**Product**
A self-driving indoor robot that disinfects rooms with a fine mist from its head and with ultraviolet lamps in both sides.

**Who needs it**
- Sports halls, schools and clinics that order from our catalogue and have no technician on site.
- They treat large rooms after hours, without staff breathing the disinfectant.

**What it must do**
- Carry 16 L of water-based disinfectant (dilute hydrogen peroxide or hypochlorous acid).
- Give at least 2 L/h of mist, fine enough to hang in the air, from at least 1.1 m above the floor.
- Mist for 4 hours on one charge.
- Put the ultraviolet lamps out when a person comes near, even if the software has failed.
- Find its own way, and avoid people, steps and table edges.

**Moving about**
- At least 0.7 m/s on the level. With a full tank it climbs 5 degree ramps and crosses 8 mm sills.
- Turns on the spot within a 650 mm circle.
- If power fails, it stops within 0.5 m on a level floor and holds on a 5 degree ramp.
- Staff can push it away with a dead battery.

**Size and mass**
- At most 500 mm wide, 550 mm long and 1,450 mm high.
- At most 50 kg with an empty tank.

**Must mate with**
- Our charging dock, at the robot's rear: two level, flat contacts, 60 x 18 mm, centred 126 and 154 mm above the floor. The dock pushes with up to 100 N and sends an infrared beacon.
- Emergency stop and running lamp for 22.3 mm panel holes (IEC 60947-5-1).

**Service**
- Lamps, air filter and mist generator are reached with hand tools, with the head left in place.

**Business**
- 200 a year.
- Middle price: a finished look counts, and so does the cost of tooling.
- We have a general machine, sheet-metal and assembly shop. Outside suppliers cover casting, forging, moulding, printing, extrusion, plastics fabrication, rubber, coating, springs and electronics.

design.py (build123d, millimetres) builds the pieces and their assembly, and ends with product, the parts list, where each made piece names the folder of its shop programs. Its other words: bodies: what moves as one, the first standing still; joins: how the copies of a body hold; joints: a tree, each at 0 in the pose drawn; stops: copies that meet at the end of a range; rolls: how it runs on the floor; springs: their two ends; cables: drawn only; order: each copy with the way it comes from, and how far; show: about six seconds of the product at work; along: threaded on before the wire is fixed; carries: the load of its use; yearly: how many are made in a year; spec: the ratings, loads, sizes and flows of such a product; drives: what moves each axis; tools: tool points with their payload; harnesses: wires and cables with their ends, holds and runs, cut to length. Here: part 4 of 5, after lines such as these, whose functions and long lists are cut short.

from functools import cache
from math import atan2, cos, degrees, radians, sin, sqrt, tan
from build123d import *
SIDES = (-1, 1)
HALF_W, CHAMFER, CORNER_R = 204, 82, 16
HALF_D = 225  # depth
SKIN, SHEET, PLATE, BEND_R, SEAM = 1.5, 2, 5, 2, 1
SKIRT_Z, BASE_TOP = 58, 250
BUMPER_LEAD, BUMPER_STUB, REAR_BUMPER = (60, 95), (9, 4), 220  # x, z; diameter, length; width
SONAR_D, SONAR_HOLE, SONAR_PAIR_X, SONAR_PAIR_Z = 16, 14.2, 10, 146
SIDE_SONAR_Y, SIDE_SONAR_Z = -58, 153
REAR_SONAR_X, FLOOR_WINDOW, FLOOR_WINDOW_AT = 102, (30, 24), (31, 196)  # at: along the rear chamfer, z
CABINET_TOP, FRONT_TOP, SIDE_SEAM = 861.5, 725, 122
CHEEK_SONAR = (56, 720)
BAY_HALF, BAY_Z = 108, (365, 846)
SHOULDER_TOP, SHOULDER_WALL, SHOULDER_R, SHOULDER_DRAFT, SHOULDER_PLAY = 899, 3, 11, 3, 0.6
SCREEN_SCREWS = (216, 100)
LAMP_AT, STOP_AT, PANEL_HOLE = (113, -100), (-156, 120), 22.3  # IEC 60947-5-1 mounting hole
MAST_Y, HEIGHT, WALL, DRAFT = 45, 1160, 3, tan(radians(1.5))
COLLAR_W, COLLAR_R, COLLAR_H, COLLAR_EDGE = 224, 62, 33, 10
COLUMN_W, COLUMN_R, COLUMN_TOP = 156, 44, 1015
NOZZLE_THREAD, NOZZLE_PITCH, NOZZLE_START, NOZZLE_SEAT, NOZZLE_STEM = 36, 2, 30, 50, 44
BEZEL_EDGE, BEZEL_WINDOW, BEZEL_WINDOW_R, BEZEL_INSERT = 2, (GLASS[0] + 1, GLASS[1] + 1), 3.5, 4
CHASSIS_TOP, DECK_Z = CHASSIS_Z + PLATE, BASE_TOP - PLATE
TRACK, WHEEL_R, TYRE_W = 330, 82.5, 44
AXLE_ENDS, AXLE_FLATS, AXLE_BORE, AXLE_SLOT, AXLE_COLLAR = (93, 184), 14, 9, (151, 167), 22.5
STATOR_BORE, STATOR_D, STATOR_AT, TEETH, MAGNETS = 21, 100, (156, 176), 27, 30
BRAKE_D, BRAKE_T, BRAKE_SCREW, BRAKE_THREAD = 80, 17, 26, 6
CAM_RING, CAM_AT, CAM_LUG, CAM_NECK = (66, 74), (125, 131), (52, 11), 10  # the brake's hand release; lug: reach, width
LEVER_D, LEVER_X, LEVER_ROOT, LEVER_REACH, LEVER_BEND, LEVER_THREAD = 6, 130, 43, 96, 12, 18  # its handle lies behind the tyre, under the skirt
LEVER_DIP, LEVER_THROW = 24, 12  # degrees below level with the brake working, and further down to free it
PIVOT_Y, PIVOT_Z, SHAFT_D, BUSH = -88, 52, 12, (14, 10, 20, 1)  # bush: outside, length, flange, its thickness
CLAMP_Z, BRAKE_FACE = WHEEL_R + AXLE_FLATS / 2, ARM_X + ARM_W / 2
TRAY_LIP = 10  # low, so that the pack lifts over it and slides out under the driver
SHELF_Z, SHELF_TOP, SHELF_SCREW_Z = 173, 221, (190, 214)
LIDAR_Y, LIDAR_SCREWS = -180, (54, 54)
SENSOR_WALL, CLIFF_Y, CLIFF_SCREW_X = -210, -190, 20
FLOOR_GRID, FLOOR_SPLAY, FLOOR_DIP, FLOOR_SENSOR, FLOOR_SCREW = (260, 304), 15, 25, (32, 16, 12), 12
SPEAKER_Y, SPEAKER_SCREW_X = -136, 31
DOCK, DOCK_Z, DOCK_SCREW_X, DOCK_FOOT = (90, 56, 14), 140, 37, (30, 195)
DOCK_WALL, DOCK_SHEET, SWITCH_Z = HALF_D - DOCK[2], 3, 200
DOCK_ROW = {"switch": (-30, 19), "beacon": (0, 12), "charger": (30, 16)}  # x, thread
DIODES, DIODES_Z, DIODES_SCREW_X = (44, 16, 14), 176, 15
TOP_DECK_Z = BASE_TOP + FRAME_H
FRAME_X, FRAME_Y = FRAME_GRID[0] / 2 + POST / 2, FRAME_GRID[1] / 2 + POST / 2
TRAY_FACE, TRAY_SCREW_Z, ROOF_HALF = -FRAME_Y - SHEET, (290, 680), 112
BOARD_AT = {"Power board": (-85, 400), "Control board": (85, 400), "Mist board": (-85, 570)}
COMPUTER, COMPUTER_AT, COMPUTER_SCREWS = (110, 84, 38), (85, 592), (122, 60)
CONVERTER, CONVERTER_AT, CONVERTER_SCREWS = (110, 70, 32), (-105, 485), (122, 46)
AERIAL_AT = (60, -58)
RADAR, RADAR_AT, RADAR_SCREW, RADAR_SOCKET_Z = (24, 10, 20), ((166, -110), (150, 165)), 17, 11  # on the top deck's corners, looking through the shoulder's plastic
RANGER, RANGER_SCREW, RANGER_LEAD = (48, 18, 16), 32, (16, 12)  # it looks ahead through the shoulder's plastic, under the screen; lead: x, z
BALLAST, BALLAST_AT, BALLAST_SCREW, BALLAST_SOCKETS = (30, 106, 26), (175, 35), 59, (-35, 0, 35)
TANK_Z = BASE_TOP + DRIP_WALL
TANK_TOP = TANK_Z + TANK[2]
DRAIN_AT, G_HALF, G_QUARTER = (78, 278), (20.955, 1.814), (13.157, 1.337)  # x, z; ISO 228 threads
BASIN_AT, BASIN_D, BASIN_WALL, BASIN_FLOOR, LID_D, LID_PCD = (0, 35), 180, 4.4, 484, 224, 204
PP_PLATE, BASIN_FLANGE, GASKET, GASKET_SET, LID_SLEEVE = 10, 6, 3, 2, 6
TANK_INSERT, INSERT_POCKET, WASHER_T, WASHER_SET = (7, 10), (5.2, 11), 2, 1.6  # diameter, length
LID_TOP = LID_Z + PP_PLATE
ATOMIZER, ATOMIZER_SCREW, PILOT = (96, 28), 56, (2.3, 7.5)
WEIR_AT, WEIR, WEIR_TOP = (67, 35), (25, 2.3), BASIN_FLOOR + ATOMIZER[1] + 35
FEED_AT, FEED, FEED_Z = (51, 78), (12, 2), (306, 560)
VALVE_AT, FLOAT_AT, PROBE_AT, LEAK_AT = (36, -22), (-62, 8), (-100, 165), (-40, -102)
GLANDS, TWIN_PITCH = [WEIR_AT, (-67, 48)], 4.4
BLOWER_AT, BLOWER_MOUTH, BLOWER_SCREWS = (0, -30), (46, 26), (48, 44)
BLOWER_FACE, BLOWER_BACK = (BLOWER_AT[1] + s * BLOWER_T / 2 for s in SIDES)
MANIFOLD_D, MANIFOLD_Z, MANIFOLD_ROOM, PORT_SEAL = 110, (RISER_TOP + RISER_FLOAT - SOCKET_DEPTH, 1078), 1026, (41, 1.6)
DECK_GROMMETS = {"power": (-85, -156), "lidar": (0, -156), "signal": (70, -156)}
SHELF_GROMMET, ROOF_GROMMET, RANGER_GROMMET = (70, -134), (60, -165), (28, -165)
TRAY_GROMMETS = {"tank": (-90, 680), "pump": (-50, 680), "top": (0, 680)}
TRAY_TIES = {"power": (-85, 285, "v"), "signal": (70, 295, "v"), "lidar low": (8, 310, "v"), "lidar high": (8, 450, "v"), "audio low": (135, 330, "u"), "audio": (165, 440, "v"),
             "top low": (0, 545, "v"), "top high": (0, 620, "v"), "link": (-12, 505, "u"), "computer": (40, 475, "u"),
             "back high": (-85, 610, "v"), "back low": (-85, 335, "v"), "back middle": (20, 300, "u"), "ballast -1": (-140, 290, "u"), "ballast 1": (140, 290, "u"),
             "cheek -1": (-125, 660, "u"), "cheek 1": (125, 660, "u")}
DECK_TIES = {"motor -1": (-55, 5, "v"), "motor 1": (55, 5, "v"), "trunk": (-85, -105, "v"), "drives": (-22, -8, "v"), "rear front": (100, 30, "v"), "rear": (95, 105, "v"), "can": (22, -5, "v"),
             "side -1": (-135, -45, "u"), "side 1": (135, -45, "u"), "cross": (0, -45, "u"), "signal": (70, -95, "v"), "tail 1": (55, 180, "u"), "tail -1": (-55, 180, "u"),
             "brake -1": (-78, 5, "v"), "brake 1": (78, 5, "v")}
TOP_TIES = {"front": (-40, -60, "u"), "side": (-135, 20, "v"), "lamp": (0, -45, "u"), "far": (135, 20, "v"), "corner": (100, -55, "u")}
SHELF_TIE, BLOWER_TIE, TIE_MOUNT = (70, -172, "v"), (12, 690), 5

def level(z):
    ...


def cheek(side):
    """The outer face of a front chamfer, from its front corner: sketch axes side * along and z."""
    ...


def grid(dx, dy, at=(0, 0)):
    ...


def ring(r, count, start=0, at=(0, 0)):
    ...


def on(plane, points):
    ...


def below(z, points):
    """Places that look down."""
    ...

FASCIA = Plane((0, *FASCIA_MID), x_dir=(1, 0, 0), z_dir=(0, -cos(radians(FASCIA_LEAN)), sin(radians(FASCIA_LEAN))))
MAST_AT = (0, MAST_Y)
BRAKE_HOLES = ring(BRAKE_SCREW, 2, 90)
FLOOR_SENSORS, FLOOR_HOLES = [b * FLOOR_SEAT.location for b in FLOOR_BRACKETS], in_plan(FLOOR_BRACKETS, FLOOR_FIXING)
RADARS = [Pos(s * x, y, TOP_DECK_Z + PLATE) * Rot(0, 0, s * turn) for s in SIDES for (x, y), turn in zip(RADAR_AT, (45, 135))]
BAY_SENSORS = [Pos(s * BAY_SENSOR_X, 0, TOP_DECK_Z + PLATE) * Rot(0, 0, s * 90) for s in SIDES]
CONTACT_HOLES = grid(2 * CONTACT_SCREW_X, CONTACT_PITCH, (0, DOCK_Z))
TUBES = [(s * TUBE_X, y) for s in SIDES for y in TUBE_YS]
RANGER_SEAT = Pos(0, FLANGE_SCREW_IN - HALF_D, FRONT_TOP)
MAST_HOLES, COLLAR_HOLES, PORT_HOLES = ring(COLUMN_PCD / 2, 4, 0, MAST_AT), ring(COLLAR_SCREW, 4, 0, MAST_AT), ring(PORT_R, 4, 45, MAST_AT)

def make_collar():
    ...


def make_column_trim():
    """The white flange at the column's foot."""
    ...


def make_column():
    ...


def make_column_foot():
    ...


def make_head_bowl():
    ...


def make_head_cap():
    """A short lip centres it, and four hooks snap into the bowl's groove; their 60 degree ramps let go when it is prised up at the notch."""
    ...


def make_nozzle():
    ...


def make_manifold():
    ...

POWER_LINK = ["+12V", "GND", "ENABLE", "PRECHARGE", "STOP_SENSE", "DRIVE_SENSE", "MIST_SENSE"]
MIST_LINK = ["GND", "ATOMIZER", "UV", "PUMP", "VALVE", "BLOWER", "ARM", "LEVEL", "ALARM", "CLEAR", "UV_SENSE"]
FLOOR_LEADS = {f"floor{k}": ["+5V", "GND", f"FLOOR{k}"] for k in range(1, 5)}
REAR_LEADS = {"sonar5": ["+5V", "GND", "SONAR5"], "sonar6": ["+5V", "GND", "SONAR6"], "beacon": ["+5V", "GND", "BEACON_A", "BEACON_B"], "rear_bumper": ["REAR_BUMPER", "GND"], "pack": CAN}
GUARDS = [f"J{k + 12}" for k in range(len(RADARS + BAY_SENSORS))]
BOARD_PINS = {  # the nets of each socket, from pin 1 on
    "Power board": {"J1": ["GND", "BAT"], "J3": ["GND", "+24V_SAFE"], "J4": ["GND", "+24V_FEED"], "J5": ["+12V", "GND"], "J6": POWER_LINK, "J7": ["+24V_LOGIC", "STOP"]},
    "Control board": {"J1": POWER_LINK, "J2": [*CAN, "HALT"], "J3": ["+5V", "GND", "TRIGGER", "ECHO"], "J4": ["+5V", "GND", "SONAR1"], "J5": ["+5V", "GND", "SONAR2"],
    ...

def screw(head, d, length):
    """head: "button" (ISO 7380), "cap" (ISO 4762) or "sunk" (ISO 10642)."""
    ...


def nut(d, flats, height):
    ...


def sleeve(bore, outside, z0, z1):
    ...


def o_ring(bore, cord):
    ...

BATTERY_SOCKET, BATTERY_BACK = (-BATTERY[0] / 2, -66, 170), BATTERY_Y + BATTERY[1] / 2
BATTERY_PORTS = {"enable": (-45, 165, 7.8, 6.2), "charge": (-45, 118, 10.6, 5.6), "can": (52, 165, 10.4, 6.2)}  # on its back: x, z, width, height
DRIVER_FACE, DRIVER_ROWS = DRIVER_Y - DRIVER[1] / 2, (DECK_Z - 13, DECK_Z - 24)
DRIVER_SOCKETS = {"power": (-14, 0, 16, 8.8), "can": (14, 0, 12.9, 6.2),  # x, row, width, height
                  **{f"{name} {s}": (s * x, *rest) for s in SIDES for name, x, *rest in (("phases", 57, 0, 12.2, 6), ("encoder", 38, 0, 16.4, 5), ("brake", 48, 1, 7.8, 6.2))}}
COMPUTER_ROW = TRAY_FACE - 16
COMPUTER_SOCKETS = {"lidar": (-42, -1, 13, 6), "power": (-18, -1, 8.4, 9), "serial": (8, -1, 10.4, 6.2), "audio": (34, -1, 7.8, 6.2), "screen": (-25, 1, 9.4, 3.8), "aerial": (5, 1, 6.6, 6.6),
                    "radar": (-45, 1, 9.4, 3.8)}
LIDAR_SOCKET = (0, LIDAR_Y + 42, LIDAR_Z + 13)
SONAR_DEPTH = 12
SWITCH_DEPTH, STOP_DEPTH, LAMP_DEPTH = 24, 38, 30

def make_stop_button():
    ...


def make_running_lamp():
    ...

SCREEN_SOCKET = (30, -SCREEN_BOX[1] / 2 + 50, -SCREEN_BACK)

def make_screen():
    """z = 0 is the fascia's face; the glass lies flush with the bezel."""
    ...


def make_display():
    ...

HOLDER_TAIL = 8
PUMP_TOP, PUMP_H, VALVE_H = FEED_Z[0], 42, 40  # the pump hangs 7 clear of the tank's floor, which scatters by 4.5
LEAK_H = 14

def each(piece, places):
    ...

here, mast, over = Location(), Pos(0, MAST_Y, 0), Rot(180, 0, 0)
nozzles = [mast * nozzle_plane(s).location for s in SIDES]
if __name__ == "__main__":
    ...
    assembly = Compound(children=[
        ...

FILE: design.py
        *each(sleeve(3, 4, -BEZEL_INSERT, 0), [FASCIA.location * p for p in below(0, grid(*SCREEN_SCREWS))]),  # Bezel insert
        FASCIA.location * make_screen(),  # Screen-1
        FASCIA.location * make_display(),  # Display-1
        *each(screw("button", 3, 8), [FASCIA.location * p for p in below(-SHOULDER_WALL - 2, grid(*SCREEN_SCREWS))]),  # Screen screw
        Pos(*LAMP_AT, SHOULDER_TOP) * make_running_lamp(),  # Running lamp-1
        Pos(*STOP_AT, SHOULDER_TOP) * make_stop_button(),  # Stop button-1
        *each(nut(22, 27, 5), below(SHOULDER_TOP - SHOULDER_WALL, [LAMP_AT, STOP_AT])),  # Panel nut
        Pos(*MAST_AT, SHOULDER_TOP) * make_collar(),  # Collar-1
        *each(sleeve(4, 5, -7, 0), below(SHOULDER_TOP, COLLAR_HOLES)),  # Collar insert
        Pos(*MAST_AT, SHOULDER_TOP + COLLAR_H) * make_column_trim(),  # Column trim-1
        Pos(*MAST_AT, SHOULDER_TOP) * make_column_foot(),  # Column foot-1
        Pos(*MAST_AT, SHOULDER_TOP + PLATE) * make_column(),  # Column-1
        *each(screw("sunk", 5, 16), below(SHOULDER_TOP, PORT_HOLES)),  # Foot screw
        *each(screw("cap", 5, 16), on(level(SHOULDER_TOP + PLATE), MAST_HOLES) + on(level(COLUMN_TOP + WALL + 1), PORT_HOLES)),  # Mast screw
        mast * make_head_bowl(),  # Head bowl-1
        mast * make_manifold(),  # Manifold-1
        *each(make_nozzle(), nozzles),  # Nozzle
        *each(o_ring(36, 2), [p * Pos(0, 0, NOZZLE_SEAT - PORT_SEAL[1] / 2) for p in nozzles]),  # Nozzle seal
        mast * make_head_cap(),  # Head cap-1
    ])


# ---------------------------------------------------------------- pieces

BLACK, WHITE = "#17181a paint", "#f1efea paint"
MADE = {
    ("mild steel S235", BLACK): ["Chassis plate"],
    ("structural steel S355", "zinc steel"): ["Axle clamp"],
    ("galvanised steel DX51D", "zinc steel"): ["Battery tray", "Battery strap"],
    ("steel C45", "blackened steel"): ["Axle"],
    ("spring steel", "blackened steel"): ["Spring"],
    ("alloy steel 42CrMo4", "blackened steel"): ["Cross shaft"],
    ("stainless steel 304", "stainless steel"): ["Tank strap", "Reflector", "Bay end", "Bay cover", "Guard bar", "Release lever"],
    ("copper", "nickel"): ["Dock contact"],
    ("aluminium 6061-T6", "aluminium"): ["Base post", "Clevis", "Swing arm", "Spring cap", "Drum", "Hub cover", "Panel block", "Mast spacer"],
    ("aluminium 6063-T6", "aluminium"): ["Frame post"],
    ("aluminium 6063-T6", WHITE): ["Column"],
    ("aluminium 5052-H32", "aluminium"): ["Sensor bracket", "Floor bracket", "Dock bracket", "Tank deck", "Top deck", "Electronics tray", "Column foot"],
    ("aluminium 5052-H32", BLACK): ["Lidar shelf", "Front base cover", "Rear base cover"],
    ("aluminium 5052-H32", WHITE): ["Front shell", "Access panel", "Side panel", "Rear cover", "Panel ledge", "Hook strip"],
    ("ABS", "#101113 plastic"): ["Shoulder", "Collar", "Drip tray", "Drip pipe", "Drip collar"],
    ("PA12", "light grey plastic"): ["Inlet hood", "Filter box"],
    ("ABS", "#f1efea plastic"): ["Bezel", "Column trim", "Head bowl", "Head cap"],
    ("acetal (POM)", "black plastic"): ["Dock block"],
    ("HDPE", "#dfe6e6 plastic"): ["Tank"],
    ("PP", "#b9bcb8 plastic"): ["Basin flange", "Basin wall", "Basin floor", "Overflow pipe", "Feed pipe", "Lid", "Baffle", "Riser socket", "Riser", "Manifold", "Filler pipe", "Filler flange",
                                "Spill pipe", "Intake pipe"],
    ("PP", "#101113 plastic"): ["Nozzle", "Filler cap"],
    ("rubber EPDM", "black rubber"): ["Battery pad"],
    ("foam", "dark grey foam"): ["Air filter", "Lid gasket", "Filter gasket"],  # open-cell polyurethane, and closed-cell EPDM
    ("FR4", "green plastic"): ["Power board", "Control board", "Mist board"],
}


def thread(male, d, pitch, start, end):
    return {"male": male, "d": d, "pitch": pitch, "from": list(start), "to": list(end)}


def axial(male, d, pitch, z0, z1):
    return [thread(male, d, pitch, (0, 0, z0), (0, 0, z1))]


def unit(name, material, finish, grams, threads=()):
    return {"bought": name, "material": material, "finish": finish, "grams": grams, **({"threads": list(threads)} if threads else {})}


CASTER = "twin-wheel swivel caster 63 mm, ball race, 40 kg"
MOTOR = "frameless outer-rotor brushless motor kit 24 V 150 W, 5 N m rated, 12 N m peak, with three Hall sensors in its slots"
ENCODER = "incremental magnetic ring encoder 1024 lines, 5 V"
BRAKE = "spring-applied brake 80 x 17, 4 N m, 24 V 11 W to release, 3 W to hold off, with a latching hand release whose switch opens the coil's circuit"
MONITOR = "8 inch open-frame touch monitor, USB-C, 5 V 5 W"
UV_LAMP = "UV-C lamp T5 436 mm, 21 W, G10q cap"
STAINLESS = {"Post screw": "ISO7380 M6x16", "Caster screw": "ISO7380 M5x8", "Clevis screw": "ISO4762 M5x14", "Clamp screw": "ISO4762 M6x20", "Hub screw": "ISO4762 M3x12",
             "Stop rod": "ISO4762 M8x70", "Rod nut": "ISO4035 M8", "Rod washer": "ISO7089 M8", "Brake screw": "ISO7380 M4x30", "Bracket screw": "ISO7380 M5x8", "Small screw": "ISO7380 M3x6",
             "Unit screw": "ISO7380 M4x8", "Contact screw": "ISO10642 M4x25", "Contact nut": "ISO4032 M4", "Dock screw": "ISO7380 M4x12", "Slot screw": "ISO7380 M5x8",
             "Frame screw": "ISO7380 M5x16", "Block screw": "ISO7380 M4x12", "Washer": "ISO7089 M5", "Chassis screw": "ISO7380 M4x12", "Floor screw": "ISO7380 M4x6",
             "Strap screw": "ISO7380 M4x8", "Tapping screw": "TAPPING 2.9x9.5", "Lid screw": "ISO7380 M4x30", "Panel screw": "ISO7380 M4x8", "Screen screw": "ISO7380 M3x8",
             "Foot screw": "ISO10642 M5x16", "Mast screw": "ISO4762 M5x16", "Deck screw": "ISO7380 M4x12", "Radar screw": "ISO7380 M4x10", "Lever nut": "ISO4035 M6", "Diode screw": "ISO7380 M3x8"}
SEALS = {"Riser seal": "ORING 74x3", "Nozzle seal": "ORING 36x2", "Intake seal": "ORING 62x3"}

PIECES = {
    **{name: {"folder": name.lower().replace(" ", "_"), "material": material, "finish": finish} for (material, finish), names in MADE.items() for name in names},
    **{name: {"bought": size, "material": "stainless steel 316", "finish": "stainless steel"} for name, size in STAINLESS.items()},
    **{name: {"bought": size, "material": "rubber FKM"} for name, size in SEALS.items()},
    "Cover screw": {"bought": "ISO7380 M4x10", "material": "stainless steel 304", "finish": "blackened steel"},
    "Clinch nut": {"bought": "CLINCH M4"},
    "Standoff": {"bought": "STANDOFF M3x10"},
    "Bezel insert": {"bought": "INSERT M3x4"},
    "Collar insert": {"bought": "INSERT M4x7"},
    "Box insert": {"bought": "INSERT M4x7"},
    "Gland": {"bought": "GLAND M16"},
    "Bearing inner ring": {"bought": "BEARING 6003"},
    "Bearing outer ring": {"bought": "BEARING 6003"},
    "Slot nut": unit("T-slot nut M5 for 6 mm slot", "steel", "zinc steel", 2, axial(False, 5, 0.8, -0.3, -5.1)),
    "Twin gland": unit("cable gland M16 with a sealing insert for two 3 mm cables", "PA6", "black plastic", 8, axial(True, 16, 1.5, 0, -8)),
    "Cross pin": unit("spring pin ISO 8752 5 x 24", "spring steel", "blackened steel", 2.3),
    "Key": unit("parallel key DIN 6885 A 4 x 4 x 12", "steel", "steel", 1.4),
    "Lid sleeve": unit("spacer sleeve 4.3 x 6 x 20", "stainless steel 316", "stainless steel", 2.2),
    "Lid washer": unit("large washer ISO 7093 4.3 x 12 x 1", "stainless steel 316", "stainless steel", 0.8),
    "Lanyard stop": unit("swaged end stop of a 1.5 mm wire-rope lanyard", "stainless steel 304", "stainless steel", 3),
    "Lower hose clip": unit("worm-drive hose clip DIN 3017 80-100 x 9", "stainless steel 316", "stainless steel", 26),
    "Upper hose clip": unit("worm-drive hose clip DIN 3017 70-90 x 9", "stainless steel 316", "stainless steel", 24),
    "Riser hose": unit("reducing hose 90 to 75 x 160", "silicone", "blue rubber", 195),
    "Spill elbow": unit("bulkhead elbow G1/2 with 20 mm push-in socket", "PP", "white plastic", 20, axial(True, *G_HALF, 0, -15)),
    "Duckbill": unit("slip-on duckbill check valve for 20 mm pipe, opens at 10 mbar", "rubber EPDM", "black rubber", 5),
    "Shoulder buffer": unit("rubber buffer 15 x 25 with M4 x 10 stud", "rubber NR", "black rubber", 7, axial(True, 4, 0.7, 0, -10)),
    "Tank insert": unit("self-tapping threaded insert M4 for soft plastics, 7 x 10", "stainless steel 316", "stainless steel", 1.5,
                        axial(False, 4, 0.7, 0, -TANK_INSERT[1]) + axial(True, TANK_INSERT[0], -2.5, 0, -TANK_INSERT[1])),
    "Drain nut": unit("back nut G1/2", "PP", "white plastic", 2, axial(False, *G_HALF, 0, 7)),
    "Probe nut": unit("back nut M16 x 1.5", "PP", "white plastic", 1, axial(False, 16, 1.5, 0, 6)),
    "Drain washer": unit("sealing washer 21 x 26 x 2", "rubber EPDM", "black rubber", 0.5),
    "Probe washer": unit("sealing washer 16 x 22 x 2", "rubber EPDM", "black rubber", 0.5),
    "Cap liner": unit("sealing washer 40 x 50 x 2", "rubber EPDM", "black rubber", 1.6),
    "Switch nut": unit("panel nut M19 x 1", "brass", "nickel", 3, axial(False, 19, 1, 0, 3)),
    "Receiver nut": unit("panel nut M12 x 1", "brass", "nickel", 3, axial(False, 12, 1, 0, 3)),
    "Socket nut": unit("panel nut M16 x 1", "brass", "nickel", 3, axial(False, 16, 1, 0, 3)),
    "Panel nut": unit("panel nut M22 x 1", "PA6", "black plastic", 2, axial(False, 22, 1, 0, 5)),
    "Bush": unit("flanged polymer bush 12 x 14 x 10", "acetal (POM)", "dark grey plastic", 1),
    "Buffer": unit("rubber buffer ring 8 x 20 x 6", "rubber NR", "black rubber", 2),
    "Lip seal": unit("shaft seal 17 x 28 x 5", "rubber NBR", "black rubber", 4),
    "Lead seal": unit("cable seal 9 x 5 x 8", "silicone", "black rubber", 1),
    "Tie mount": unit("self-adhesive cable tie mount 19 x 19", "ABS", "white plastic", 1),
    "Deck grommet": unit("grommet for 28 mm hole in 5 mm plate", "rubber EPDM", "black rubber", 3),
    "Grommet": unit("grommet for 22 mm hole in 2 mm sheet", "rubber EPDM", "black rubber", 2),
    "Filler grommet": unit("pipe grommet 50 x 54", "rubber EPDM", "black rubber", 7),
    "Shoulder grommet": unit("pipe grommet 50 x 54 for 3 mm sheet", "rubber EPDM", "black rubber", 5),
    "Riser grommet": unit("pipe grommet 75 x 80", "rubber EPDM", "black rubber", 9),
    "Spill grommet": unit("pipe grommet 20 x 24", "rubber EPDM", "black rubber", 2),
    "Drain grommet": unit("blind grommet for 40 mm hole in 1.5 mm sheet", "rubber EPDM", "black rubber", 5),
    "Caster plate": unit(CASTER, "steel", "zinc steel", 130),
    "Caster fork": unit(CASTER, "steel", "zinc steel", 90),
    "Caster wheel": unit(CASTER, "PA6", "#2b2e33 plastic", 100),
    "Stator": unit(MOTOR, "steel", "copper", 955),
    "Magnet ring": unit(MOTOR, "steel", "nickel", 335),
    "Brake": unit(BRAKE, "steel", "zinc steel", 480, [thread(False, 4, 0.7, (*p, BRAKE_FACE), (*p, BRAKE_FACE + BRAKE_THREAD)) for p in BRAKE_HOLES]),
    "Brake disc": unit(BRAKE, "steel", "blackened steel", 40),
    "Brake cam": unit(BRAKE, "steel", "zinc steel", 50, [thread(False, LEVER_D, 1, (CAM_LUG[0], 0, LEVER_X), (LEVER_ROOT - 2, 0, LEVER_X))]),
    "Encoder board": unit(ENCODER, "FR4", "green plastic", 8),
    "Encoder ring": unit(ENCODER, "steel", "blackened steel", 9),
    "Tyre": unit("solid non-marking tyre 165 x 44", "rubber", "black rubber", 420),
    "Battery": unit("lithium-ion battery pack 25.2 V 35 Ah with BMS protection, thermistor, 30 A fuse, enable input, CAN, and a separate charge port with blocking diode and 10 A fuse", "ABS", "#2f5fa8 plastic", 6000),
    "Motor driver": unit("dual hub servo driver 20 to 36 V, 2 x 15 A, CAN, stop input, two 24 V brake outputs", "aluminium", "dark grey paint", 430),
    "Computer": unit("fanless navigation computer with inertial sensor and Wi-Fi, 12 V 15 W", "aluminium", "dark grey paint", 480),
    "Converter": unit("buck-boost converter 18 to 36 V in, 24 V 15 A out, current-limited", "aluminium", "aluminium", 400),
    "Lidar": unit("360 degree lidar, 25 m, 5 V 2 W", "PC", "#1c1d20 plastic", 190, [thread(False, 3, 0.5, (*p, 0), (*p, 7)) for p in grid(*LIDAR_SCREWS)]),
    "Sonar pair": unit("ultrasonic ranging module, two 16 mm capsules, 5 V", "aluminium", "aluminium", 14, [thread(False, 3, 0.5, (*p, 0), (*p, 5)) for p in ring(2 * SONAR_PAIR_X, 2)]),
    "Sonar": unit("sealed clip-in ultrasonic sensor, 5 V", "ABS", "#1c1d20 plastic", 6),
    "Cliff sensor": unit("infrared distance sensor, 5 V", "ABS", "black plastic", 6),
    "Floor sensor": unit("time-of-flight distance sensor, 2 degree beam, 2 m, pulse output, 5 V", "ABS", "black plastic", 6, [thread(False, 3, 0.5, (*p, 0), (*p, 5)) for p in ring(FLOOR_SCREW, 2)]),
    "Presence sensor": unit("24 GHz radar presence sensor, 120 degrees, 8 m, 24 V 0.5 W, contact closed while nobody is seen", "ABS", "white plastic", 8),
    "Bay sensor": unit("24 GHz radar presence sensor, 120 degrees, aerial tilted 35 degrees down, 8 m, 24 V 0.5 W, contact closed while nobody is seen", "ABS", "white plastic", 10),
    "Obstacle radar": unit("60 GHz radar ranging sensor, 120 x 120 degrees, 5 m, with USB lead, 5 V 2 W", "ABS", "black plastic", 25),
    "Charge diodes": unit("potted ideal-diode module, two inputs and one output, 60 V 15 A, with leads", "aluminium", "black paint", 30,
                          [thread(False, 3, 0.5, (*p, 0), (*p, 6)) for p in ring(DIODES_SCREW_X, 2)]),
    "Beacon receiver": unit("two-eyed infrared receiver for a dock beacon, M12, 5 V", "PC", "#1c1d20 plastic", 8, axial(True, 12, 1, 0, -12)),
    "Charging socket": unit("panel socket GX16, two poles, 10 A", "brass", "nickel", 14, axial(True, 16, 1, 0, -12)),
    "Speaker": unit("loudspeaker 48 mm, 4 ohm 3 W", "steel", "black paint", 55),
    "Bumper": unit("self-adhesive switching edge 15 x 12", "rubber EPDM", "#232427 rubber", 90),
    "Rear bumper": unit("self-adhesive switching edge 15 x 12 x 220", "rubber EPDM", "#232427 rubber", 35),
    "Main switch": unit("latching push switch 19 mm, 36 V 2 A", "stainless steel 304", "stainless steel", 24, axial(True, 19, 1, 0, -12)),
    "Stop button": unit("emergency stop button 22 mm, two NC contacts, 24 V 3 A", "PA6", "#d9531e plastic", 32, axial(True, 22, 1, 0, -14)),
    "Running lamp": unit("LED dome lamp 22 mm mount, green, 12 V 1 W", "PC", "#a8f5cf plastic", 35, axial(True, 22, 1, 0, -14)),
    "Screen": unit(MONITOR, "ABS", "#0b0b0d plastic", 420),
    "Display": unit(MONITOR, "glass", "#cdeef7 paint", 130),
    "Aerial": unit("self-adhesive on-metal Wi-Fi aerial", "ABS", "black plastic", 14),
    "UV tube": unit(UV_LAMP, "glass", "#e6e2cf paint", 35),
    "Tube cap": unit(UV_LAMP, "ceramic", "#4a4a4c paint", 10),
    "Tube socket": unit("G10q lamp socket, plug-in, with lead", "silicone", "light grey rubber", 14),
    "Tube keeper": unit("lamp end keeper, plug-in", "silicone", "light grey rubber", 11),
    "Ballast": unit("electronic ballast 24 V DC for three T5 lamps", "aluminium", "aluminium", 140),
    "Atomizer": unit("six-disc ultrasonic atomizer 1.7 MHz, 24 V 110 W, 2.4 L/h, IP68", "stainless steel 316", "stainless steel", 520),
    "Pump": unit("submersible pump 24 V 5 W, 2 L/min, IP68, with 12 mm push-in outlet", "PP", "black plastic", 140),
    "Return valve": unit("solenoid valve G1/4, normally open, 24 V 3 W, IP68", "PP", "white plastic", 60, axial(True, *G_QUARTER, 0, 8)),
    "Blower": unit("radial blower 97 x 33, 24 V 12 W, 45 m3/h, IP55", "PBT-GF30", "black plastic", 180),
    "Level probe": unit("two-point float switch M16", "PP", "white plastic", 30, axial(True, 16, 1.5, 0, -14)),
    "Basin float": unit("miniature float switch M10 with sealing ring", "PP", "white plastic", 8, axial(True, 10, 1.5, 0, -PP_PLATE)),
    "Leak sensor": unit("self-adhesive leak sensor", "ABS", "blue plastic", 6),
    "Drain coupling": unit("valved bulkhead quick coupling G1/2", "PP", "white plastic", 12, axial(True, *G_HALF, 0, -15)),
}


# ---------------------------------------------------------------- wiring
# Rails: BAT, 21 to 29.4 V, comes from the pack behind its 30 A fuse: 28 A on 6 mm2 with the pack low and everything on. The main switch works the pack's enable input.
#   Dock contacts and charging socket feed its separate charge port (7 A), each through a diode of its own, so that neither is live from the other
#   ("Dock", "Hand charger", "Charge"). The pack reports the charge on CAN.
#   BAT > F1 20 A > relay K1 > +24V_SAFE (13 A, AWG12) for the motor driver (2 x 15 A peak in the phases) and its two brakes.
#   BAT > F2 20 A > relay K2 > +24V_FEED (13.6 A, AWG12) > converter > +24V_MIST (a steady 24 V, 11.4 A, limited to 15 A, AWG14),
#   which the mist board parts by fuses of 8, 8 and 2 A into +24V_ATOMIZER (4.6 A), +24V_UV (5.8 A) and +24V_AUX (1 A).
#   BAT > F3 3 A (1.4 A) > +12V (3 A) for computer, lamp and control board, which makes +5V (1 A) for the sensors and +3V3.
# Hub motors, their Halls, encoders and brakes: motor driver, "motor" and "brake" harnesses; the driver listens on CAN ("Base signals").
# Sonars, cliff and floor sensors, bumpers, beacon receiver: control board ("Base signals", "Top"). Lidar, obstacle radar, screen, speaker, aerial: computer.
# Atomizer, pump, valve, blower, ballasts, floats, leak sensor: mist board ("Tank" and their own leads).
# The lamps burn only while the robot stands: four presence sensors look all round and one looks down before each bay ("Top"). Any one drops the mist board's lamp relay,
#   which lies in the plus lead and stays out until it is armed again. The controller's own switch lies in the minus lead, and UV_SENSE tests both before each run.
# One contact of the stop button opens the coils of K1 and K2; the other opens HALT, the driver's stop input, which drops the brakes at once ("Top").

UP, DOWN, FRONT, REAR, X_AXIS = [0, 0, 1], [0, 0, -1], [0, -1, 0], [0, 1, 0], [1, 0, 0]
DRIVES = [(1, -1, "right"), (2, 1, "left")]  # copy, side, and the robot's own hand
SIGNAL_COLOURS = ["white", "yellow", "green", "blue", "orange", "violet", "grey", "brown"]
*DECK_MOUNTS, BLOWER_MOUNT = [f"Tie mount-{k + 1}" for k in range(len(DECK_TIES) + 1)]


def header(board, ref, **more):
    return {"board": f"{board} board-1", "ref": ref, "keyed": "printed sleeve with the socket's number", **more}


def end(copy, by, at, out, row=X_AXIS, **more):
    return {"on": copy, "by": by, "at": list(at), "out": list(out), "row": list(row), **more}

def end_at(copy, by, place, **more):
    """A socket in the back of a unit that looks along its place's z."""
    return end(copy, by, place.position, -Plane(place).z_dir, Plane(place).x_dir, **more)


def tray_tie(name, lift=3, back=False):
    x, z, way = TRAY_TIES[name]
    return {"tie": "Electronics tray-1", "at": [x, lift - FRAME_Y if back else TRAY_FACE - lift, z], "along": UP if way == "v" else X_AXIS}


def tie_under(copy, z, tie, lift=3):
    return {"tie": copy, "at": [*tie[:2], z - lift], "along": REAR if tie[2] == "v" else X_AXIS}


def deck_tie(name, lift=3):
    return tie_under(DECK_MOUNTS[list(DECK_TIES).index(name)], DECK_Z - TIE_MOUNT, DECK_TIES[name], lift)


def breakout(at, along):
    return {"at": list(at), "along": along}


def colour(net, pin):
    return "black" if net == "GND" else "red" if net[0] == "+" or net in ("BAT", "DOCK", "CHARGER", "CHARGE") else SIGNAL_COLOURS[(pin - 1) % len(SIGNAL_COLOURS)]


def wires(a, b, nets, size, amps=0.1):
    """Pin to pin."""
    return [[net, f"{a}.{k}", f"{b}.{k}", f"{size} {colour(net, k)}", amps] for k, net in enumerate(nets, 1)]


def fanned(a, leads, size):
    """From one long plug to several units, pin after pin."""
    far = [(net, name, k) for name, nets in leads.items() for k, net in enumerate(nets, 1)]
    return [[net, f"{a}.{pin}", f"{name}.{k}", f"{size} {colour(net, pin)}", 0.1] for pin, (net, name, k) in enumerate(far, 1)]


def cable(a, b, nets, kind, d, amps):
    return {"kind": kind, "d": d, "from": a, "to": b, "cores": [[net, str(k), str(k), colour(net, k), amps] for k, net in enumerate(nets, 1)]}


def covered(cover, *via):
    return {"via": list(via), "cover": cover}


POWER, CONTROL, MIST = BOARD_PINS.values()
# The base's harnesses are tied under the tank deck and plugged into the driver on the bench. The others are laid once the electronics tray is on,
# before pack and covers
BENCH, DOCK_BENCH, DECKED, FITTED, PACKED, TOPPED = "Unit screw-9", "Diode screw-1", "Post screw-5", "Slot screw-1", "Battery-1", "Deck screw-1"


def driver_end(name, by, **more):
    x, row = DRIVER_SOCKETS[name][:2]
    return end("Motor driver-1", by, (x, DRIVER_FACE, DRIVER_ROWS[row]), FRONT, **more)


def pack_end(name, by, **more):
    x, z = BATTERY_PORTS[name][:2]
    return end("Battery-1", by, (x, BATTERY_BACK, z), REAR, **more)


def later(step, **entries):
    """Ends that are plugged, or ties that are closed, at a later step than their harness."""
    return {name: {**entry, "after": step} for name, entry in entries.items()}


def computer_end(name, by):
    x, way = COMPUTER_SOCKETS[name][:2]
    return end("Computer-1", by, (COMPUTER_AT[0] + x, COMPUTER_ROW, COMPUTER_AT[1] + way * COMPUTER[1] / 2), (0, 0, way))


def power_harness():
    return {"name": "Power", "after": BENCH,
            "ends": {**later(FITTED, J1=header("Power", "J1", out=DOWN), J3=header("Power", "J3")), "driver": driver_end("power", "XT60"),
                     "pack": end("Battery-1", "XT90", BATTERY_SOCKET, (-1, 0, 0), REAR, after=PACKED)},
            "holds": {**later(FITTED, tray=tray_tie("power", 7)), "trunk": deck_tie("trunk", 7), "drives": deck_tie("drives", 5)},
            "runs": [["J1", 55, "tray"], ["J3", 135, [-60, -192, 330], "tray"], ["tray", 105, [*DECK_GROMMETS["power"], BASE_TOP], "trunk"],
                     ["trunk", 115, [-112, -66, 200], "pack"], ["trunk", 125, "drives", 65, "driver"]],
            "wires": [*wires("J1", "pack", POWER["J1"], "6 mm2 silicone", 28), *wires("J3", "driver", POWER["J3"], "AWG12 silicone", 13)]}


def diodes_end(side):
    """A pair of leads: the output at the -x end, the dock's at the +x end, and the socket's on the face between them."""
    at = (side * DIODES[0] / 2, DOCK_WALL - DOCK_SHEET - DIODES[2] / (2 if side else 1), DIODES_Z)
    return end("Charge diodes-1", "lead", at, (side, 0, 0) if side else FRONT, UP)


def dock_harness():
    """Its lugs go on one screw of each dock contact, on the bench."""
    rings = {pole: end(f"Contact nut-{k}", "ring M4", (x, DOCK_WALL - 3.2, z), X_AXIS, FRONT) for k, (pole, (x, z)) in enumerate(zip(("minus", "plus"), CONTACT_HOLES[2:]), 3)}
    return {"name": "Dock", "after": DOCK_BENCH, "ends": {"far": diodes_end(1), **rings}, "holds": {"fork": breakout((64, 198, DOCK_Z + 26), UP)},
            "runs": [["plus", 45, "fork"], ["minus", 60, "fork"], ["fork", 50, "far"]],
            "wires": [["GND", "far.1", "minus.1", "AWG16 silicone black", 7], ["DOCK", "far.2", "plus.1", "AWG16 silicone red", 7]]}


def motor_harness(n, s, hand):
    """Through the hollow axle, sealed in its mouth, then in a free loop to the deck; the housings go on as the wheel is built."""
    phases, signals = [f"{p}{n}" for p in "UVW"], [f"+5V_M{n}", "GND", *[f"{name}{n}" for name in ("HALL_U", "HALL_V", "HALL_W", "ENC_A", "ENC_B")]]
    return {"name": f"{hand.title()} motor", "after": f"Brake screw-{2 * n}",
            "ends": {"motor": end(f"Stator-{n}", "lead", (s * (STATOR_AT[0] + 2), 0, WHEEL_R + 29), DOWN, REAR),
                     **later(DECKED, phases=driver_end(f"phases {s}", "MR30", fitted_in_place=True), encoder=driver_end(f"encoder {s}", "JST PH 7", fitted_in_place=True))},
            "holds": {"axle": {"by": f"Lead seal-{n}", "at": [s * (AXLE_ENDS[0] + 4), 0, WHEEL_R], "along": X_AXIS}, **later(DECKED, deck=deck_tie(f"motor {s}", 3.5))},
            "runs": [covered("sleeve", "motor", 89, [s * AXLE_SLOT[0], 0, WHEEL_R], "axle"), covered("braid", "axle", 205, [s * 77, -4, 110], [s * 78, -28, 200], "deck"),
                     ["deck", 55, "phases"], ["deck", 65, "encoder"]],
            "wires": [*wires("motor", "phases", phases, "AWG18 PTFE", 6.5), *[[net, f"motor.{k + 3}", f"encoder.{k}", f"AWG28 PTFE {colour(net, k)}", 0.05] for k, net in enumerate(signals, 1)]]}


def brake_harness(n, s, hand):
    return {"name": f"{hand.title()} brake", "after": f"Brake screw-{2 * n}",
            "ends": {"coil": end(f"Brake-{n}", "lead", (s * (BRAKE_FACE + 5), 0, WHEEL_R + BRAKE_D / 2), UP, REAR), **later(DECKED, driver=driver_end(f"brake {s}", "JST XH 2"))},
            "holds": later(DECKED, deck=deck_tie(f"brake {s}", 2)), "runs": [covered("sleeve", "coil", 160, [s * 100, -28, 200], "deck", 75, "driver")],
            "wires": wires("coil", "driver", [f"+BRAKE{n}", f"BRAKE{n}_LOW"], "AWG24 PTFE", 0.5)}


def base_harness():
    """The side sonars have angled plugs (JST KR, which fits the PH socket): their leads rise along the cover, clear of the tyres."""
    far = {"J2": "driver", "J3": "pair", "J4": "sonar1", "J5": "sonar2", "J6": "cliff", "J7": "bumper"}
    stub = HALF_D - BUMPER_STUB[1]
    return {"name": "Base signals", "after": BENCH,
            "ends": {"driver": driver_end("can", "JST XH 4"), **{name: end_at(f"Floor sensor-{k}", "JST PH 3", place, keyed="printed sleeve") for k, (name, place) in enumerate(zip(FLOOR_LEADS, FLOOR_SENSORS), 1)},
                     **later(FITTED, **{ref: header("Control", ref) for ref in (*far, "J14", "J15")}, audio=computer_end("audio", "JST XH 2"),
                             pair=end("Sonar pair-1", "JST PH 4", (0, SENSOR_WALL, SONAR_PAIR_Z), REAR), cliff=end("Cliff sensor-1", "JST PH 3", (0, CLIFF_Y, CHASSIS_TOP + SHEET + 13), UP),
                             speaker=end("Speaker-1", "solder", (15, SPEAKER_Y, CHASSIS_TOP + 18), X_AXIS, REAR)),
                     "bumper": end("Bumper-1", "JST PH 2", (BUMPER_LEAD[0], -stub, BUMPER_LEAD[1]), REAR), "rear_bumper": end("Rear bumper-1", "JST PH 2", (BUMPER_LEAD[0], stub, BUMPER_LEAD[1]), FRONT),
                     "pack": pack_end("can", "JST XH 3", after=PACKED), "beacon": end("Beacon receiver-1", "JST PH 4", (DOCK_ROW["beacon"][0], DOCK_WALL - SWITCH_DEPTH, SWITCH_Z), FRONT),
                     **{f"sonar{n}": end(f"Sonar-{n}", "JST PH 3", (s * (HALF_W - SONAR_DEPTH), SIDE_SONAR_Y, SIDE_SONAR_Z), (-s, 0, 0), REAR, exit=UP) for n, s, _ in DRIVES},
                     **{f"sonar{n + 4}": end(f"Sonar-{n + 4}", "JST PH 3", (s * REAR_SONAR_X, HALF_D - SONAR_DEPTH, SIDE_SONAR_Z), FRONT) for n, s, _ in DRIVES}},
            "holds": {**later(FITTED, tray=tray_tie("signal", 5), foot=tray_tie("audio low", 2), edge=tray_tie("audio", 2), shelf=tie_under("Lidar shelf-1", SHELF_Z, SHELF_TIE)),
                      "fork": breakout((*DECK_GROMMETS["signal"], DECK_Z - 10), UP),
                      **{name.replace(" ", ""): deck_tie(name, 4) for name in ("signal", "side 1", "rear front", "rear", "tail 1")},
                      **{name.replace(" ", ""): deck_tie(name, 2.5) for name in ("can", "cross", "side -1", "tail -1")}},
            "runs": [*[[ref, length, "tray"] for ref, length in zip((*far, "J14", "J15"), (95, 85, 85, 90, 100, 110, 135, 150))], ["tray", 85, "foot", 135, "edge", 125, "audio"], covered("braid", "tray", 65, "fork"),
                     ["fork", 75, "signal"], covered("twisted", "signal", 110, "can", 75, "driver"), ["signal", 95, "side1", 135, [188, -62, 195], "sonar2"],
                     ["signal", 100, "cross", 140, "side-1", 135, [-188, -62, 195], "sonar1"], covered("braid", "fork", 115, [*SHELF_GROMMET, SHELF_Z], "shelf"),
                     ["shelf", 95, "pair"], ["shelf", 115, "cliff"], covered("sleeve", "shelf", 130, [62, -185, 120], "bumper"), ["shelf", 120, [55, -170, 125], "speaker"],
                     ["side-1", 115, [-150, -75, 236], "floor1"], ["side1", 115, [150, -75, 236], "floor3"], ["side1", 115, [150, -15, 234], "rearfront", 80, "rear", 100, "tail1", 115, "tail-1"],
                     ["rear", 65, [100, 128, 222], "floor4"], ["tail-1", 120, [-95, 125, 232], "floor2"], ["tail-1", 130, [-95, 175, 190], "sonar5"], ["rear", 175, [95, 165, 190], "sonar6"],
                     covered("sleeve", "rear", 220, [85, 175, 130], "rear_bumper"), ["tail1", 95, [10, 162, 215], "beacon"], covered("twisted", "rear", 145, [75, 172, 195], "pack")],
            "wires": [*[w for ref, name in far.items() for w in wires(ref, name, CONTROL[ref], "AWG26")], *wires("audio", "speaker", ["SPEAKER_A", "SPEAKER_B"], "AWG24", 0.9),
                      *fanned("J14", FLOOR_LEADS, "AWG26"), *fanned("J15", REAR_LEADS, "AWG26")]}


def through_tray(name, dx=0, dz=0):
    return [TRAY_GROMMETS[name][0] + dx, TRAY_FACE, TRAY_GROMMETS[name][1] + dz]


def gland(copy, k, dy=0):
    return {"by": copy, "at": [GLANDS[k][0], GLANDS[k][1] + dy, LID_TOP + 15], "along": UP}


def tank_harness():
    x, y, z = through_tray("tank", 3, -2)
    far = {"J4": ("ballast1", 110, "AWG18", 3), "J5": ("ballast2", 110, "AWG18", 3), "J8": ("blower", 110, "AWG24", 0.5), "J10": ("float", 135, "AWG26", 0.1), "J11": ("leak", 140, "AWG26", 0.1)}
    return {"name": "Tank", "after": FITTED,
            "ends": {**{ref: header("Mist", ref) for ref in far}, "blower": end("Blower-1", "lead", (BLOWER_AT[0] - 25, BLOWER_AT[1], LID_TOP + 45), (-1, 0, 0), REAR),
                     "float": end("Basin float-1", "lead", (*FLOAT_AT, LID_TOP + 8), UP), "leak": end("Leak sensor-1", "lead", (*LEAK_AT, TANK_Z + LEAK_H), UP),
                     **{f"ballast{n}": end(f"Ballast-{n}", "lead", (s * BALLAST_AT[0], BALLAST_AT[1] - BALLAST[1] / 2, BASE_TOP + 18), FRONT) for n, s, _ in DRIVES}},
            "holds": {"front": breakout((x, y - 18, z), REAR), "back": breakout((x, y + 14, z), REAR), "high": tray_tie("back high", back=True), "low": tray_tie("back low", back=True),
                      "cross": tray_tie("back middle", 2.5, True), **{f"edge{n}": tray_tie(f"ballast {s}", 2.5, True) for n, s, _ in DRIVES}},
            "runs": [*[[ref, length, "front"] for ref, (_, length, _, _) in far.items()], covered("braid", "front", 32, "back", 75, "high", 280, "low"), ["back", 140, "blower"], ["back", 180, "float"],
                     ["low", 95, "leak"], covered("sleeve", "low", 85, "edge1", 140, "ballast1"), covered("sleeve", "low", 130, "cross", 125, "edge2", 140, "ballast2")],
            "wires": [w for ref, (name, _, size, amps) in far.items() for w in wires(ref, name, MIST[ref], size, amps)]}


def wet_harness(name, ref, s, far, amps, lengths, *way, **holds):
    """The cables of pump and valve rise inside the overflow pipe, each through its own hole of the twin gland; their housings go on afterwards."""
    return {"name": name, "after": FITTED, "ends": {"a": header("Mist", ref, fitted_in_place=True), "b": far},
            "holds": {"gland": gland("Twin gland-1", 0, s * TWIN_PITCH / 2),
                      "mount": {"tie": BLOWER_MOUNT, "at": [BLOWER_TIE[0], BLOWER_BACK + TIE_MOUNT + 2, BLOWER_TIE[1] + s * 1.6], "along": X_AXIS}, **holds},
            "runs": [["a", lengths[0], [TRAY_GROMMETS["pump"][0] - 8, -180, 650], through_tray("pump", 2, s * 2), [-48, -45, 680 + s * 2], "mount", lengths[1], "gland", lengths[2],
                      *[[WEIR_AT[0], WEIR_AT[1] + s * TWIN_PITCH / 2, z] for z in (WEIR_TOP, BASIN_FLOOR - 30)], *way, "b"]],
            "cables": [cable("a", "b", MIST[ref], "2x0.25 cable", 3, amps)]}


def top_harness():
    sonar = lambda n, s: end(f"Sonar-{n + 2}", "JST PH 3", cheek(s).from_local_coords((s * CHEEK_SONAR[0], CHEEK_SONAR[1], -SONAR_DEPTH)), -cheek(s).z_dir, cheek(s).x_dir)
    sensors, above = [f"Presence sensor-{k}" for k in range(1, 5)] + ["Bay sensor-1", "Bay sensor-2"], TOP_DECK_Z + PLATE + 8
    poles = {str(k): [*p, SHOULDER_TOP - STOP_DEPTH] for k, p in enumerate(grid(8, 8, STOP_AT), 1)}
    return {"name": "Top", "after": TOPPED,
            "ends": {"J7": header("Power", "J7"), **{ref: header("Control", ref) for ref in ("J8", "J9", "J10", "J16")}, **{f"guard{k}": header("Mist", ref) for k, ref in enumerate(GUARDS, 1)},
                     **{f"sonar{n}": sonar(n, s) for n, s, _ in DRIVES},
                     **{f"radar{k}": end_at(copy, "JST PH 4", place * Pos(0, RADAR[1] / 2, RADAR_SOCKET_Z) * Rot(90, 0, 0), keyed="none needed: the contacts lie in series in any order")
                        for k, (copy, place) in enumerate(zip(sensors, RADARS + BAY_SENSORS), 1)},
                     "stop": end("Stop button-1", "ferrule", (*STOP_AT, SHOULDER_TOP - STOP_DEPTH), DOWN, pins=poles), "lamp": end("Running lamp-1", "ferrule", (*LAMP_AT, SHOULDER_TOP - LAMP_DEPTH), DOWN, pitch=8)},
            "holds": {"low": tray_tie("top low"), "high": tray_tie("top high", 4), **{f"cheek{n}": tray_tie(f"cheek {s}", 2) for n, s, _ in DRIVES}, "fork": breakout((-15, -100, TOP_DECK_Z - 50), UP),
                      "guards": breakout((-50, -182, 552), [2, 0, 1]), **{f"{name}_tie": tie_under("Top deck-1", TOP_DECK_Z, tie) for name, tie in TOP_TIES.items()}},
            "runs": [["J7", 140, "low"], ["J8", 140, "low"], ["J9", 145, "low"], ["J10", 150, "low"], ["J16", 145, "low"],
                     *[[f"guard{k}", length, "guards"] for k, length in enumerate((90, 75, 60, 50), 1)], ["guards", 105, "high"], ["guard5", 90, "high"], ["guard6", 75, "high"],
                     covered("braid", "low", 77, "high", 210, through_tray("top"), "fork"), *[["high", 150, f"cheek{n}", 125, f"sonar{n}"] for n in (1, 2)],
                     ["fork", 80, "front_tie", 145, "side_tie", 150, "stop"], ["fork", 85, "lamp_tie", 150, "lamp"], ["lamp_tie", 105, "corner_tie", 100, "far_tie"],
                     covered("sleeve", "front_tie", 150, [-125, -90, above], "radar1"), covered("sleeve", "side_tie", 175, [-104, 70, TOP_DECK_Z - 4], [-105, 100, above], "radar2"),
                     covered("sleeve", "corner_tie", 105, [125, -76, TOP_DECK_Z - 12], [137, -87, above], "radar3"), covered("sleeve", "far_tie", 175, [104, 70, TOP_DECK_Z - 4], [112, 100, above], "radar4"),
                     *[covered("sleeve", tie, 180, [s * 112, 55, TOP_DECK_Z - 6], [s * 100, 30, TOP_DECK_Z + 3], [s * 130, 2, above], f"radar{n + 4}") for (n, s, _), tie in zip(DRIVES, ("side_tie", "far_tie"))]],
            "wires": [*wires("J7", "stop", POWER["J7"], "AWG22", 0.2), *[[net, f"J16.{k}", f"stop.{k + 2}", f"AWG22 {colour(net, k)}", 0.1] for k, net in enumerate(CONTROL["J16"], 1)],
                      *wires("J8", "sonar1", CONTROL["J8"], "AWG26"), *wires("J9", "sonar2", CONTROL["J9"], "AWG26"), *wires("J10", "lamp", CONTROL["J10"], "AWG24"),
                      *[w for k, ref in enumerate(GUARDS, 1) for w in wires(f"guard{k}", f"radar{k}", MIST[ref], "AWG26")]]}


def link(name, a, b, way, tie=None, after=FITTED, **contents):
    """One run between two ends."""
    return {"name": name, "after": after, "ends": {"a": a, "b": b}, "holds": tie or {}, "runs": [["a", *way, "b"]], **contents}


def converter_end(dz):
    return end("Converter-1", "lead", (CONVERTER_AT[0] - CONVERTER[0] / 2, TRAY_FACE - 20, CONVERTER_AT[1] + dz), (-1, 0, 0), UP)


def ready_made(kind, d, amps):
    return [{"kind": kind, "d": d, "from": "a", "to": "b", "amps": amps}]


HARNESSES = [
    power_harness(), *[harness(*drive) for harness in (motor_harness, brake_harness) for drive in DRIVES], base_harness(), tank_harness(), top_harness(),
    dock_harness(),
    link("Hand charger", end("Charging socket-1", "solder", (DOCK_ROW["charger"][0], DOCK_WALL - SWITCH_DEPTH, SWITCH_Z), FRONT, pitch=6), diodes_end(0), [65],
         after=DOCK_BENCH, wires=wires("a", "b", ["GND", "CHARGER"], "AWG16 silicone", 7)),
    link("Charge", diodes_end(-1), pack_end("charge", "XT30", after="@dock"), [110], after=DOCK_BENCH, wires=wires("a", "b", ["GND", "CHARGE"], "AWG16 silicone", 7)),
    wet_harness("Pump", "J6", 1, end("Pump-1", "lead", (55, 38, PUMP_TOP), UP), 0.2, (300, 120, 260), "pipe", 85,
                pipe={"tie": "Feed pipe-1", "at": [FEED_AT[0], FEED_AT[1] - FEED[0] / 2 - 1.8, 375], "along": UP}),
    wet_harness("Valve", "J7", -1, end("Return valve-1", "lead", (VALVE_AT[0] - VALVE_H + 8, VALVE_AT[1], BASIN_FLOOR - PP_PLATE - 22), DOWN), 0.15, (300, 115, 270)),
    link("Atomizer", header("Mist", "J3", fitted_in_place=True), end("Atomizer-1", "lead", (-42, MAST_Y, BASIN_FLOOR + ATOMIZER[1]), UP),
         [375, [-112, -195, 645], through_tray("tank", -4, 3), "gland", 115], {"gland": gland("Gland-1", 1)}, cables=[cable("a", "b", MIST["J3"], "2x0.75 cable", 6, 4.6)]),
    link("Level probe", header("Mist", "J9"), end("Level probe-1", "lead", (*PROBE_AT, TANK_TOP + WASHER_SET + 8), UP), [395, [-62, -180, 630], through_tray("pump", -5), [-105, -50, 640], "tape", 125],
         {"tape": {"by": "tape", "on": "Tank-1", "at": [-122, 60, TANK_TOP + 1.2], "along": REAR}}, wires=wires("a", "b", MIST["J9"], "AWG26")),
    link("Main switch", end("Main switch-1", "solder", (DOCK_ROW["switch"][0], DOCK_WALL - SWITCH_DEPTH, SWITCH_Z), FRONT, pitch=5), pack_end("enable", "JST XH 2", after="@dock"), [100],
         after=DOCK_BENCH, wires=wires("a", "b", ["PACK_ON", "PACK_RETURN"], "AWG24")),
    link("Logic supply", header("Power", "J6"), header("Control", "J1"), [100], wires=wires("a", "b", POWER_LINK, "AWG22", 0.6)),
    link("Converter feed", header("Power", "J4"), converter_end(-12), [110], wires=wires("a", "b", POWER["J4"], "AWG12 silicone", 13.6)),
    link("Mist supply", converter_end(12), header("Mist", "J1"), [100], wires=wires("a", "b", MIST["J1"], "AWG14 silicone", 11.4)),
    link("Computer supply", header("Power", "J5"), computer_end("power", "JST VH 2"), [135, "tie", 90], {"tie": tray_tie("computer", 2)}, wires=wires("a", "b", POWER["J5"], "AWG20", 1.9)),
    link("Mist control", header("Control", "J11"), header("Mist", "J2"), [135, "tie", 75], {"tie": tray_tie("link", 2.5)}, wires=wires("a", "b", MIST_LINK, "AWG26")),
    link("Serial", header("Control", "J12"), computer_end("serial", "JST XH 3"), [130], wires=wires("a", "b", ["TX>RX", "RX>TX", "GND"], "AWG26")),
    link("Lidar", end("Lidar-1", "JST PH 4", LIDAR_SOCKET, UP), computer_end("lidar", "USB-A"), [135, [*DECK_GROMMETS["lidar"], BASE_TOP], "low", 142, "high", 90],
         {"low": tray_tie("lidar low", 2), "high": tray_tie("lidar high", 2)}, cables=ready_made("USB cable", 3, 0.4)),
    link("Screen", computer_end("screen", "USB-C"), end("Screen-1", "USB-C", FASCIA.from_local_coords(SCREEN_SOCKET), -FASCIA.z_dir), [190, [*ROOF_GROMMET, FRONT_TOP]],
         after=TOPPED, cables=ready_made("USB cable", 4, 1)),
    link("Obstacle radar", computer_end("radar", "USB-C"), end("Obstacle radar-1", "lead", (RANGER_SEAT * Pos(RANGER_LEAD[0], RANGER[1] / 2, RANGER_LEAD[1])).position, REAR),
         [130, [*RANGER_GROMMET, FRONT_TOP]], after="Radar screw-1", cables=ready_made("USB cable", 3, 0.4)),
    link("Aerial", computer_end("aerial", "SMA"), end("Aerial-1", "lead", (AERIAL_AT[0], AERIAL_AT[1] - 11, TOP_DECK_Z + PLATE + 3.5), FRONT), [285, [ROOF_GROMMET[0] + 4, ROOF_GROMMET[1], FRONT_TOP], [75, -115, 790]],
         after=TOPPED, cables=ready_made("coax", 1.8, 0)),
    *[link(f"Lamp {k + 1}", end(f"Tube socket-{k + 1}", "lead", (x, y, BAY_Z[0] - HOLDER_TAIL), DOWN),
           end(f"Ballast-{k // 3 + 1}", "Mini-Fit 2x2", (BALLAST_AT[0] * SIDES[k // 3], BALLAST_AT[1] + BALLAST_SOCKETS[k % 3], BASE_TOP + BALLAST[2]), UP, keyed="none needed: any lamp runs on any outlet"),
           [190, [0.9 * x, y - 45, 322]],
           after=f"@side {k // 3 + 1}", wires=wires("a", "b", [f"LAMP{k + 1}_{pin}" for pin in "ABCD"], "AWG22 600 V", 0.43)) for k, (x, y) in enumerate(TUBES)],
]


# ---------------------------------------------------------------- joints, joins and order

def copies(name, first, last=None):
    """Copies 1 to first, or first to last."""
    return [f"{name}-{k}" for k in (range(first, last + 1) if last else range(1, first + 1))]


def share(name, n, count):
    """The n-th set of that many copies."""
    return copies(name, (n - 1) * count + 1, n * count)


def put(names, way=None, travel=40, **more):
    return {"put": [names] if isinstance(names, str) else names, **({"from": list(way), "travel": travel} if way else {}), **more}


def group(name, *steps):
    return {"group": name, "steps": list(steps)}


def suspension_steps(n, s):
    out, inward = [s, 0, 0], [-s, 0, 0]
    along_lever = Vector(REAR).rotate(Axis.X, -LEVER_DIP)
    bearing = lambda k: [f"Bearing inner ring-{k}", f"Bearing outer ring-{k}"]
    return [
        group(f"clevis {n}", put(f"Clevis-{n}"), *[put(bush, path=[[-way * s * (BUSH[1] + 2), 0, 0], [0, 0, -40]]) for way, bush in zip(SIDES, share("Bush", n, 2))]),
        put(f"@clevis {n}", DOWN), put(share("Clevis screw", n, 4), UP),
        group(f"cover {n}", put(f"Hub cover-{n}"), put(bearing(2 * n - 1), out), put(f"Lip seal-{n}", inward), put(f"Encoder ring-{n}", out)),
        group(f"drum {n}", put(f"Drum-{n}"), put(bearing(2 * n), inward), put(f"Magnet ring-{n}", inward), put(f"Tyre-{n}", out, 60)),
        group(f"stator {n}", put(f"Stator-{n}"), put(f"Encoder board-{n}", inward)),
        group(f"lever {n}", put(f"Release lever-{n}"), put(f"Lever nut-{n}", -along_lever)),
        group(f"wheel {n}", put(f"Axle-{n}"), put(f"Lead seal-{n}", inward), put(f"Key-{n}", DOWN), put(f"@stator {n}", out), put(f"@cover {n}", inward, 70), put(f"@drum {n}", out, 60),
              put(share("Hub screw", n, 6), inward), put([f"Brake-{n}", f"Brake disc-{n}", f"Brake cam-{n}"], inward, 60), put(f"@lever {n}", along_lever)),
        group(f"arm {n}", put(f"Swing arm-{n}"), put(f"@wheel {n}", UP, 60), put(f"Axle clamp-{n}", UP), put(share("Clamp screw", n, 2), UP), put(share("Brake screw", n, 2), inward),
              put(f"Spring-{n}", UP), put(f"Spring cap-{n}", UP), put(f"Buffer-{n}", UP)),
        put(f"@arm {n}", DOWN, 160),
    ]


def stop_steps(n):
    """The rod draws the arm up against its spring."""
    return [group(f"rod {n}", put(f"Stop rod-{n}"), put(f"Rod washer-{n}", DOWN, 80), put(f"Buffer-{n + 2}", DOWN, 80)), put(f"@rod {n}", UP, 80), put(f"Rod nut-{n}", DOWN), put(f"Cross pin-{n}", DOWN)]


def bay_steps(n, s):
    out, inward = [s, 0, 0], [-s, 0, 0]
    return [
        group(f"bay {n}", put(f"Reflector-{n}"), put(share("Bay end", n, 2), out, 60), put(share("Guard bar", n, 3), out), put(share("Bay cover", n, 2), out), put(share("Tube socket", n, 3), DOWN),
              *[put([f"UV tube-{k}", f"Tube cap-{k}", f"Tube cap-{k + 6}"], UP, 500) for k in range(3 * n - 2, 3 * n + 1)], put(share("Tube keeper", n, 3), UP),
              put(f"Lanyard stop-{2 * n}", path=[[0, 0, -90], [s * 50, 0, 0]])),
        group(f"side {n}", put(f"Side panel-{n}"), put(f"Hook strip-{n + 2}", inward), put(f"@bay {n}", inward)),
        put(f"Lanyard stop-{2 * n - 1}", UP),
        put(f"@side {n}", turn={"at": [s * HALF_W, 0, BASE_TOP], "axis": [0, s, 0], "angle": 8}, path=[[s * 1.4, 0, 10], [s * 120, 0, 0]]), put(share("Panel screw", n + 2, 2), out),
    ]


# Screws and nuts that go into metal take medium threadlocker, except those next to ABS, which have a nylon patch.
ORDER = [
    put("Chassis plate-1"),
    *[step for n, s, _ in DRIVES for step in suspension_steps(n, s)],
    put("Cross shaft-1", X_AXIS, 350), *[step for n, _, _ in DRIVES for step in stop_steps(n)], put("Spill grommet-1", UP),
    *[put([f"Caster plate-{k}", f"Caster fork-{k}", f"Caster wheel-{k}"], DOWN) for k in range(1, 5)], put(copies("Caster screw", 16), DOWN, 90),
    put(copies("Base post", 4), UP), put(copies("Post screw", 4), DOWN),
    put("Battery tray-1", UP), put(copies("Bracket screw", 2), UP),
    group("sonar", put("Sensor bracket-1"), put("Sonar pair-1", FRONT), put(copies("Small screw", 2), REAR)),
    put("@sonar", UP), put("Cliff sensor-1", UP), put("Speaker-1", UP), put(copies("Unit screw", 4), UP),
    group("lidar", put("Lidar shelf-1"), put("Grommet-1", UP), put("Lidar-1", UP), put(copies("Small screw", 3, 6), DOWN)),
    put("@lidar", FRONT, 130), put(copies("Unit screw", 5, 8), FRONT),
    *[group(f"floor {k}", put(f"Floor bracket-{k}"), put(f"Floor sensor-{k}", Plane(place).z_dir), put(share("Small screw", k + 9, 2), -Plane(place).z_dir)) for k, place in enumerate(FLOOR_SENSORS, 1)],
    group("deck", put("Tank deck-1"), put([*copies("Deck grommet", 3), "Spill grommet-2"], UP), put(DECK_MOUNTS, DOWN), put(copies("Frame post", 4), UP), put(copies("Frame screw", 4), DOWN),
          put(copies("Panel block", 7, 8), UP), put(copies("Block screw", 13, 16), DOWN), *[put(f"@floor {k}", DOWN) for k in range(1, 5)], put(copies("Floor screw", 8), DOWN),
          put("Motor driver-1", DOWN), put(copies("Unit screw", 9, 12), DOWN), put(copies("Ballast", 2), UP), put(copies("Unit screw", 13, 16), UP)),
    put("@deck", UP, 60), put(copies("Post screw", 5, 8), UP), put(copies("Slot nut", 4), UP, 600),
    group("drip tray", put("Drip tray-1"), put("Drip collar-1", DOWN), put("Drip pipe-1", DOWN)),
    put("@drip tray", UP, 220), put("Leak sensor-1", UP), put("Spill pipe-1", UP, 200), put("Duckbill-1", DOWN),
    group("tank", put("Tank-1"), put(copies("Tank insert", 8), UP), *[put(share("Tank insert", n + 4, 2), [s, 0, 0]) for n, s, _ in DRIVES], put("Filler grommet-1", UP),
          put("Drain washer-1", REAR), put("Drain coupling-1", REAR), put("Drain nut-1", path=[[0, -150, 0], [-DRAIN_AT[0], 0, 0], [0, 0, 340]]),
          put("Drain washer-2", [-1, 0, 0]), put("Spill elbow-1", [-1, 0, 0]), put("Drain nut-2", path=[[130, 0, 0], [0, -70, 0], [0, 0, 120]]),
          put("Probe washer-1", UP), put("Level probe-1", UP, 320), put("Probe nut-1", path=[[0, 0, -309], [100, -105, 0], [0, 0, 340]])),
    put("@tank", UP, 620), put(copies("Tank strap", 4), UP, 400), *[put(share("Strap screw", n, 2), [s, 0, 0], 70) for n, s, _ in DRIVES], put(copies("Bracket screw", 3, 6), UP),
    group("basin", put("Basin floor-1"), put("Overflow pipe-1", UP), put("Feed pipe-1", DOWN, 100), put("Basin wall-1", UP, 90), put("Basin flange-1", UP),
          put("Return valve-1", DOWN), put("Pump-1", DOWN), put("Atomizer-1", UP, 120), put(copies("Tapping screw", 2), UP, 120)),
    put("Lid gasket-1", UP), put("@basin", UP, 340), put("Lid gasket-2", UP),
    group("lid", put("Lid-1"), put("Riser socket-1", UP), put("Baffle-1", DOWN), put(["Twin gland-1", "Gland-1"], UP), put("Basin float-1", UP, 100),
          put("Blower-1", UP), put(BLOWER_MOUNT, REAR, 10), put(copies("Tapping screw", 3, 6), UP, 120)),
    put("@lid", UP, 100), put(copies("Lid sleeve", 8), UP), put(copies("Lid washer", 8), UP), put(copies("Lid screw", 8), UP),
    put("Riser hose-1", UP), put("Lower hose clip-1", UP, 170), put("Upper hose clip-1", UP),
    group("hood", put("Inlet hood-1"), put("Intake seal-1", REAR)), put("@hood", FRONT), put(copies("Tapping screw", 7, 8), FRONT),
    group("tray", put("Electronics tray-1"), put(copies("Standoff", 12), REAR), put(copies("Clinch nut", 4) + copies("Clinch nut", 9, 12), REAR), put(copies("Clinch nut", 5, 6) + copies("Clinch nut", 17, 18), DOWN),
          put(["Grommet-2", "Grommet-6"], UP), put(copies("Grommet", 3, 5), FRONT), put([f"{name}-1" for name in BOARD_AT], FRONT), put(copies("Small screw", 7, 18), FRONT),
          put(["Computer-1", "Converter-1"], FRONT), put(copies("Unit screw", 17, 24), FRONT)),
    put("@tray", FRONT, 100), put(copies("Washer", 4), FRONT), put(copies("Slot screw", 4), FRONT),
    put("Battery-1", path=[[0, 0, TRAY_LIP], [0, 340, 0]]),
    group("strap", put("Battery strap-1"), put("Battery pad-1", DOWN), put(copies("Clinch nut", 13, 14), UP)), put("@strap", path=[[0, 0, TRAY_LIP], [0, 220, 0]]), put(copies("Chassis screw", 2), DOWN),
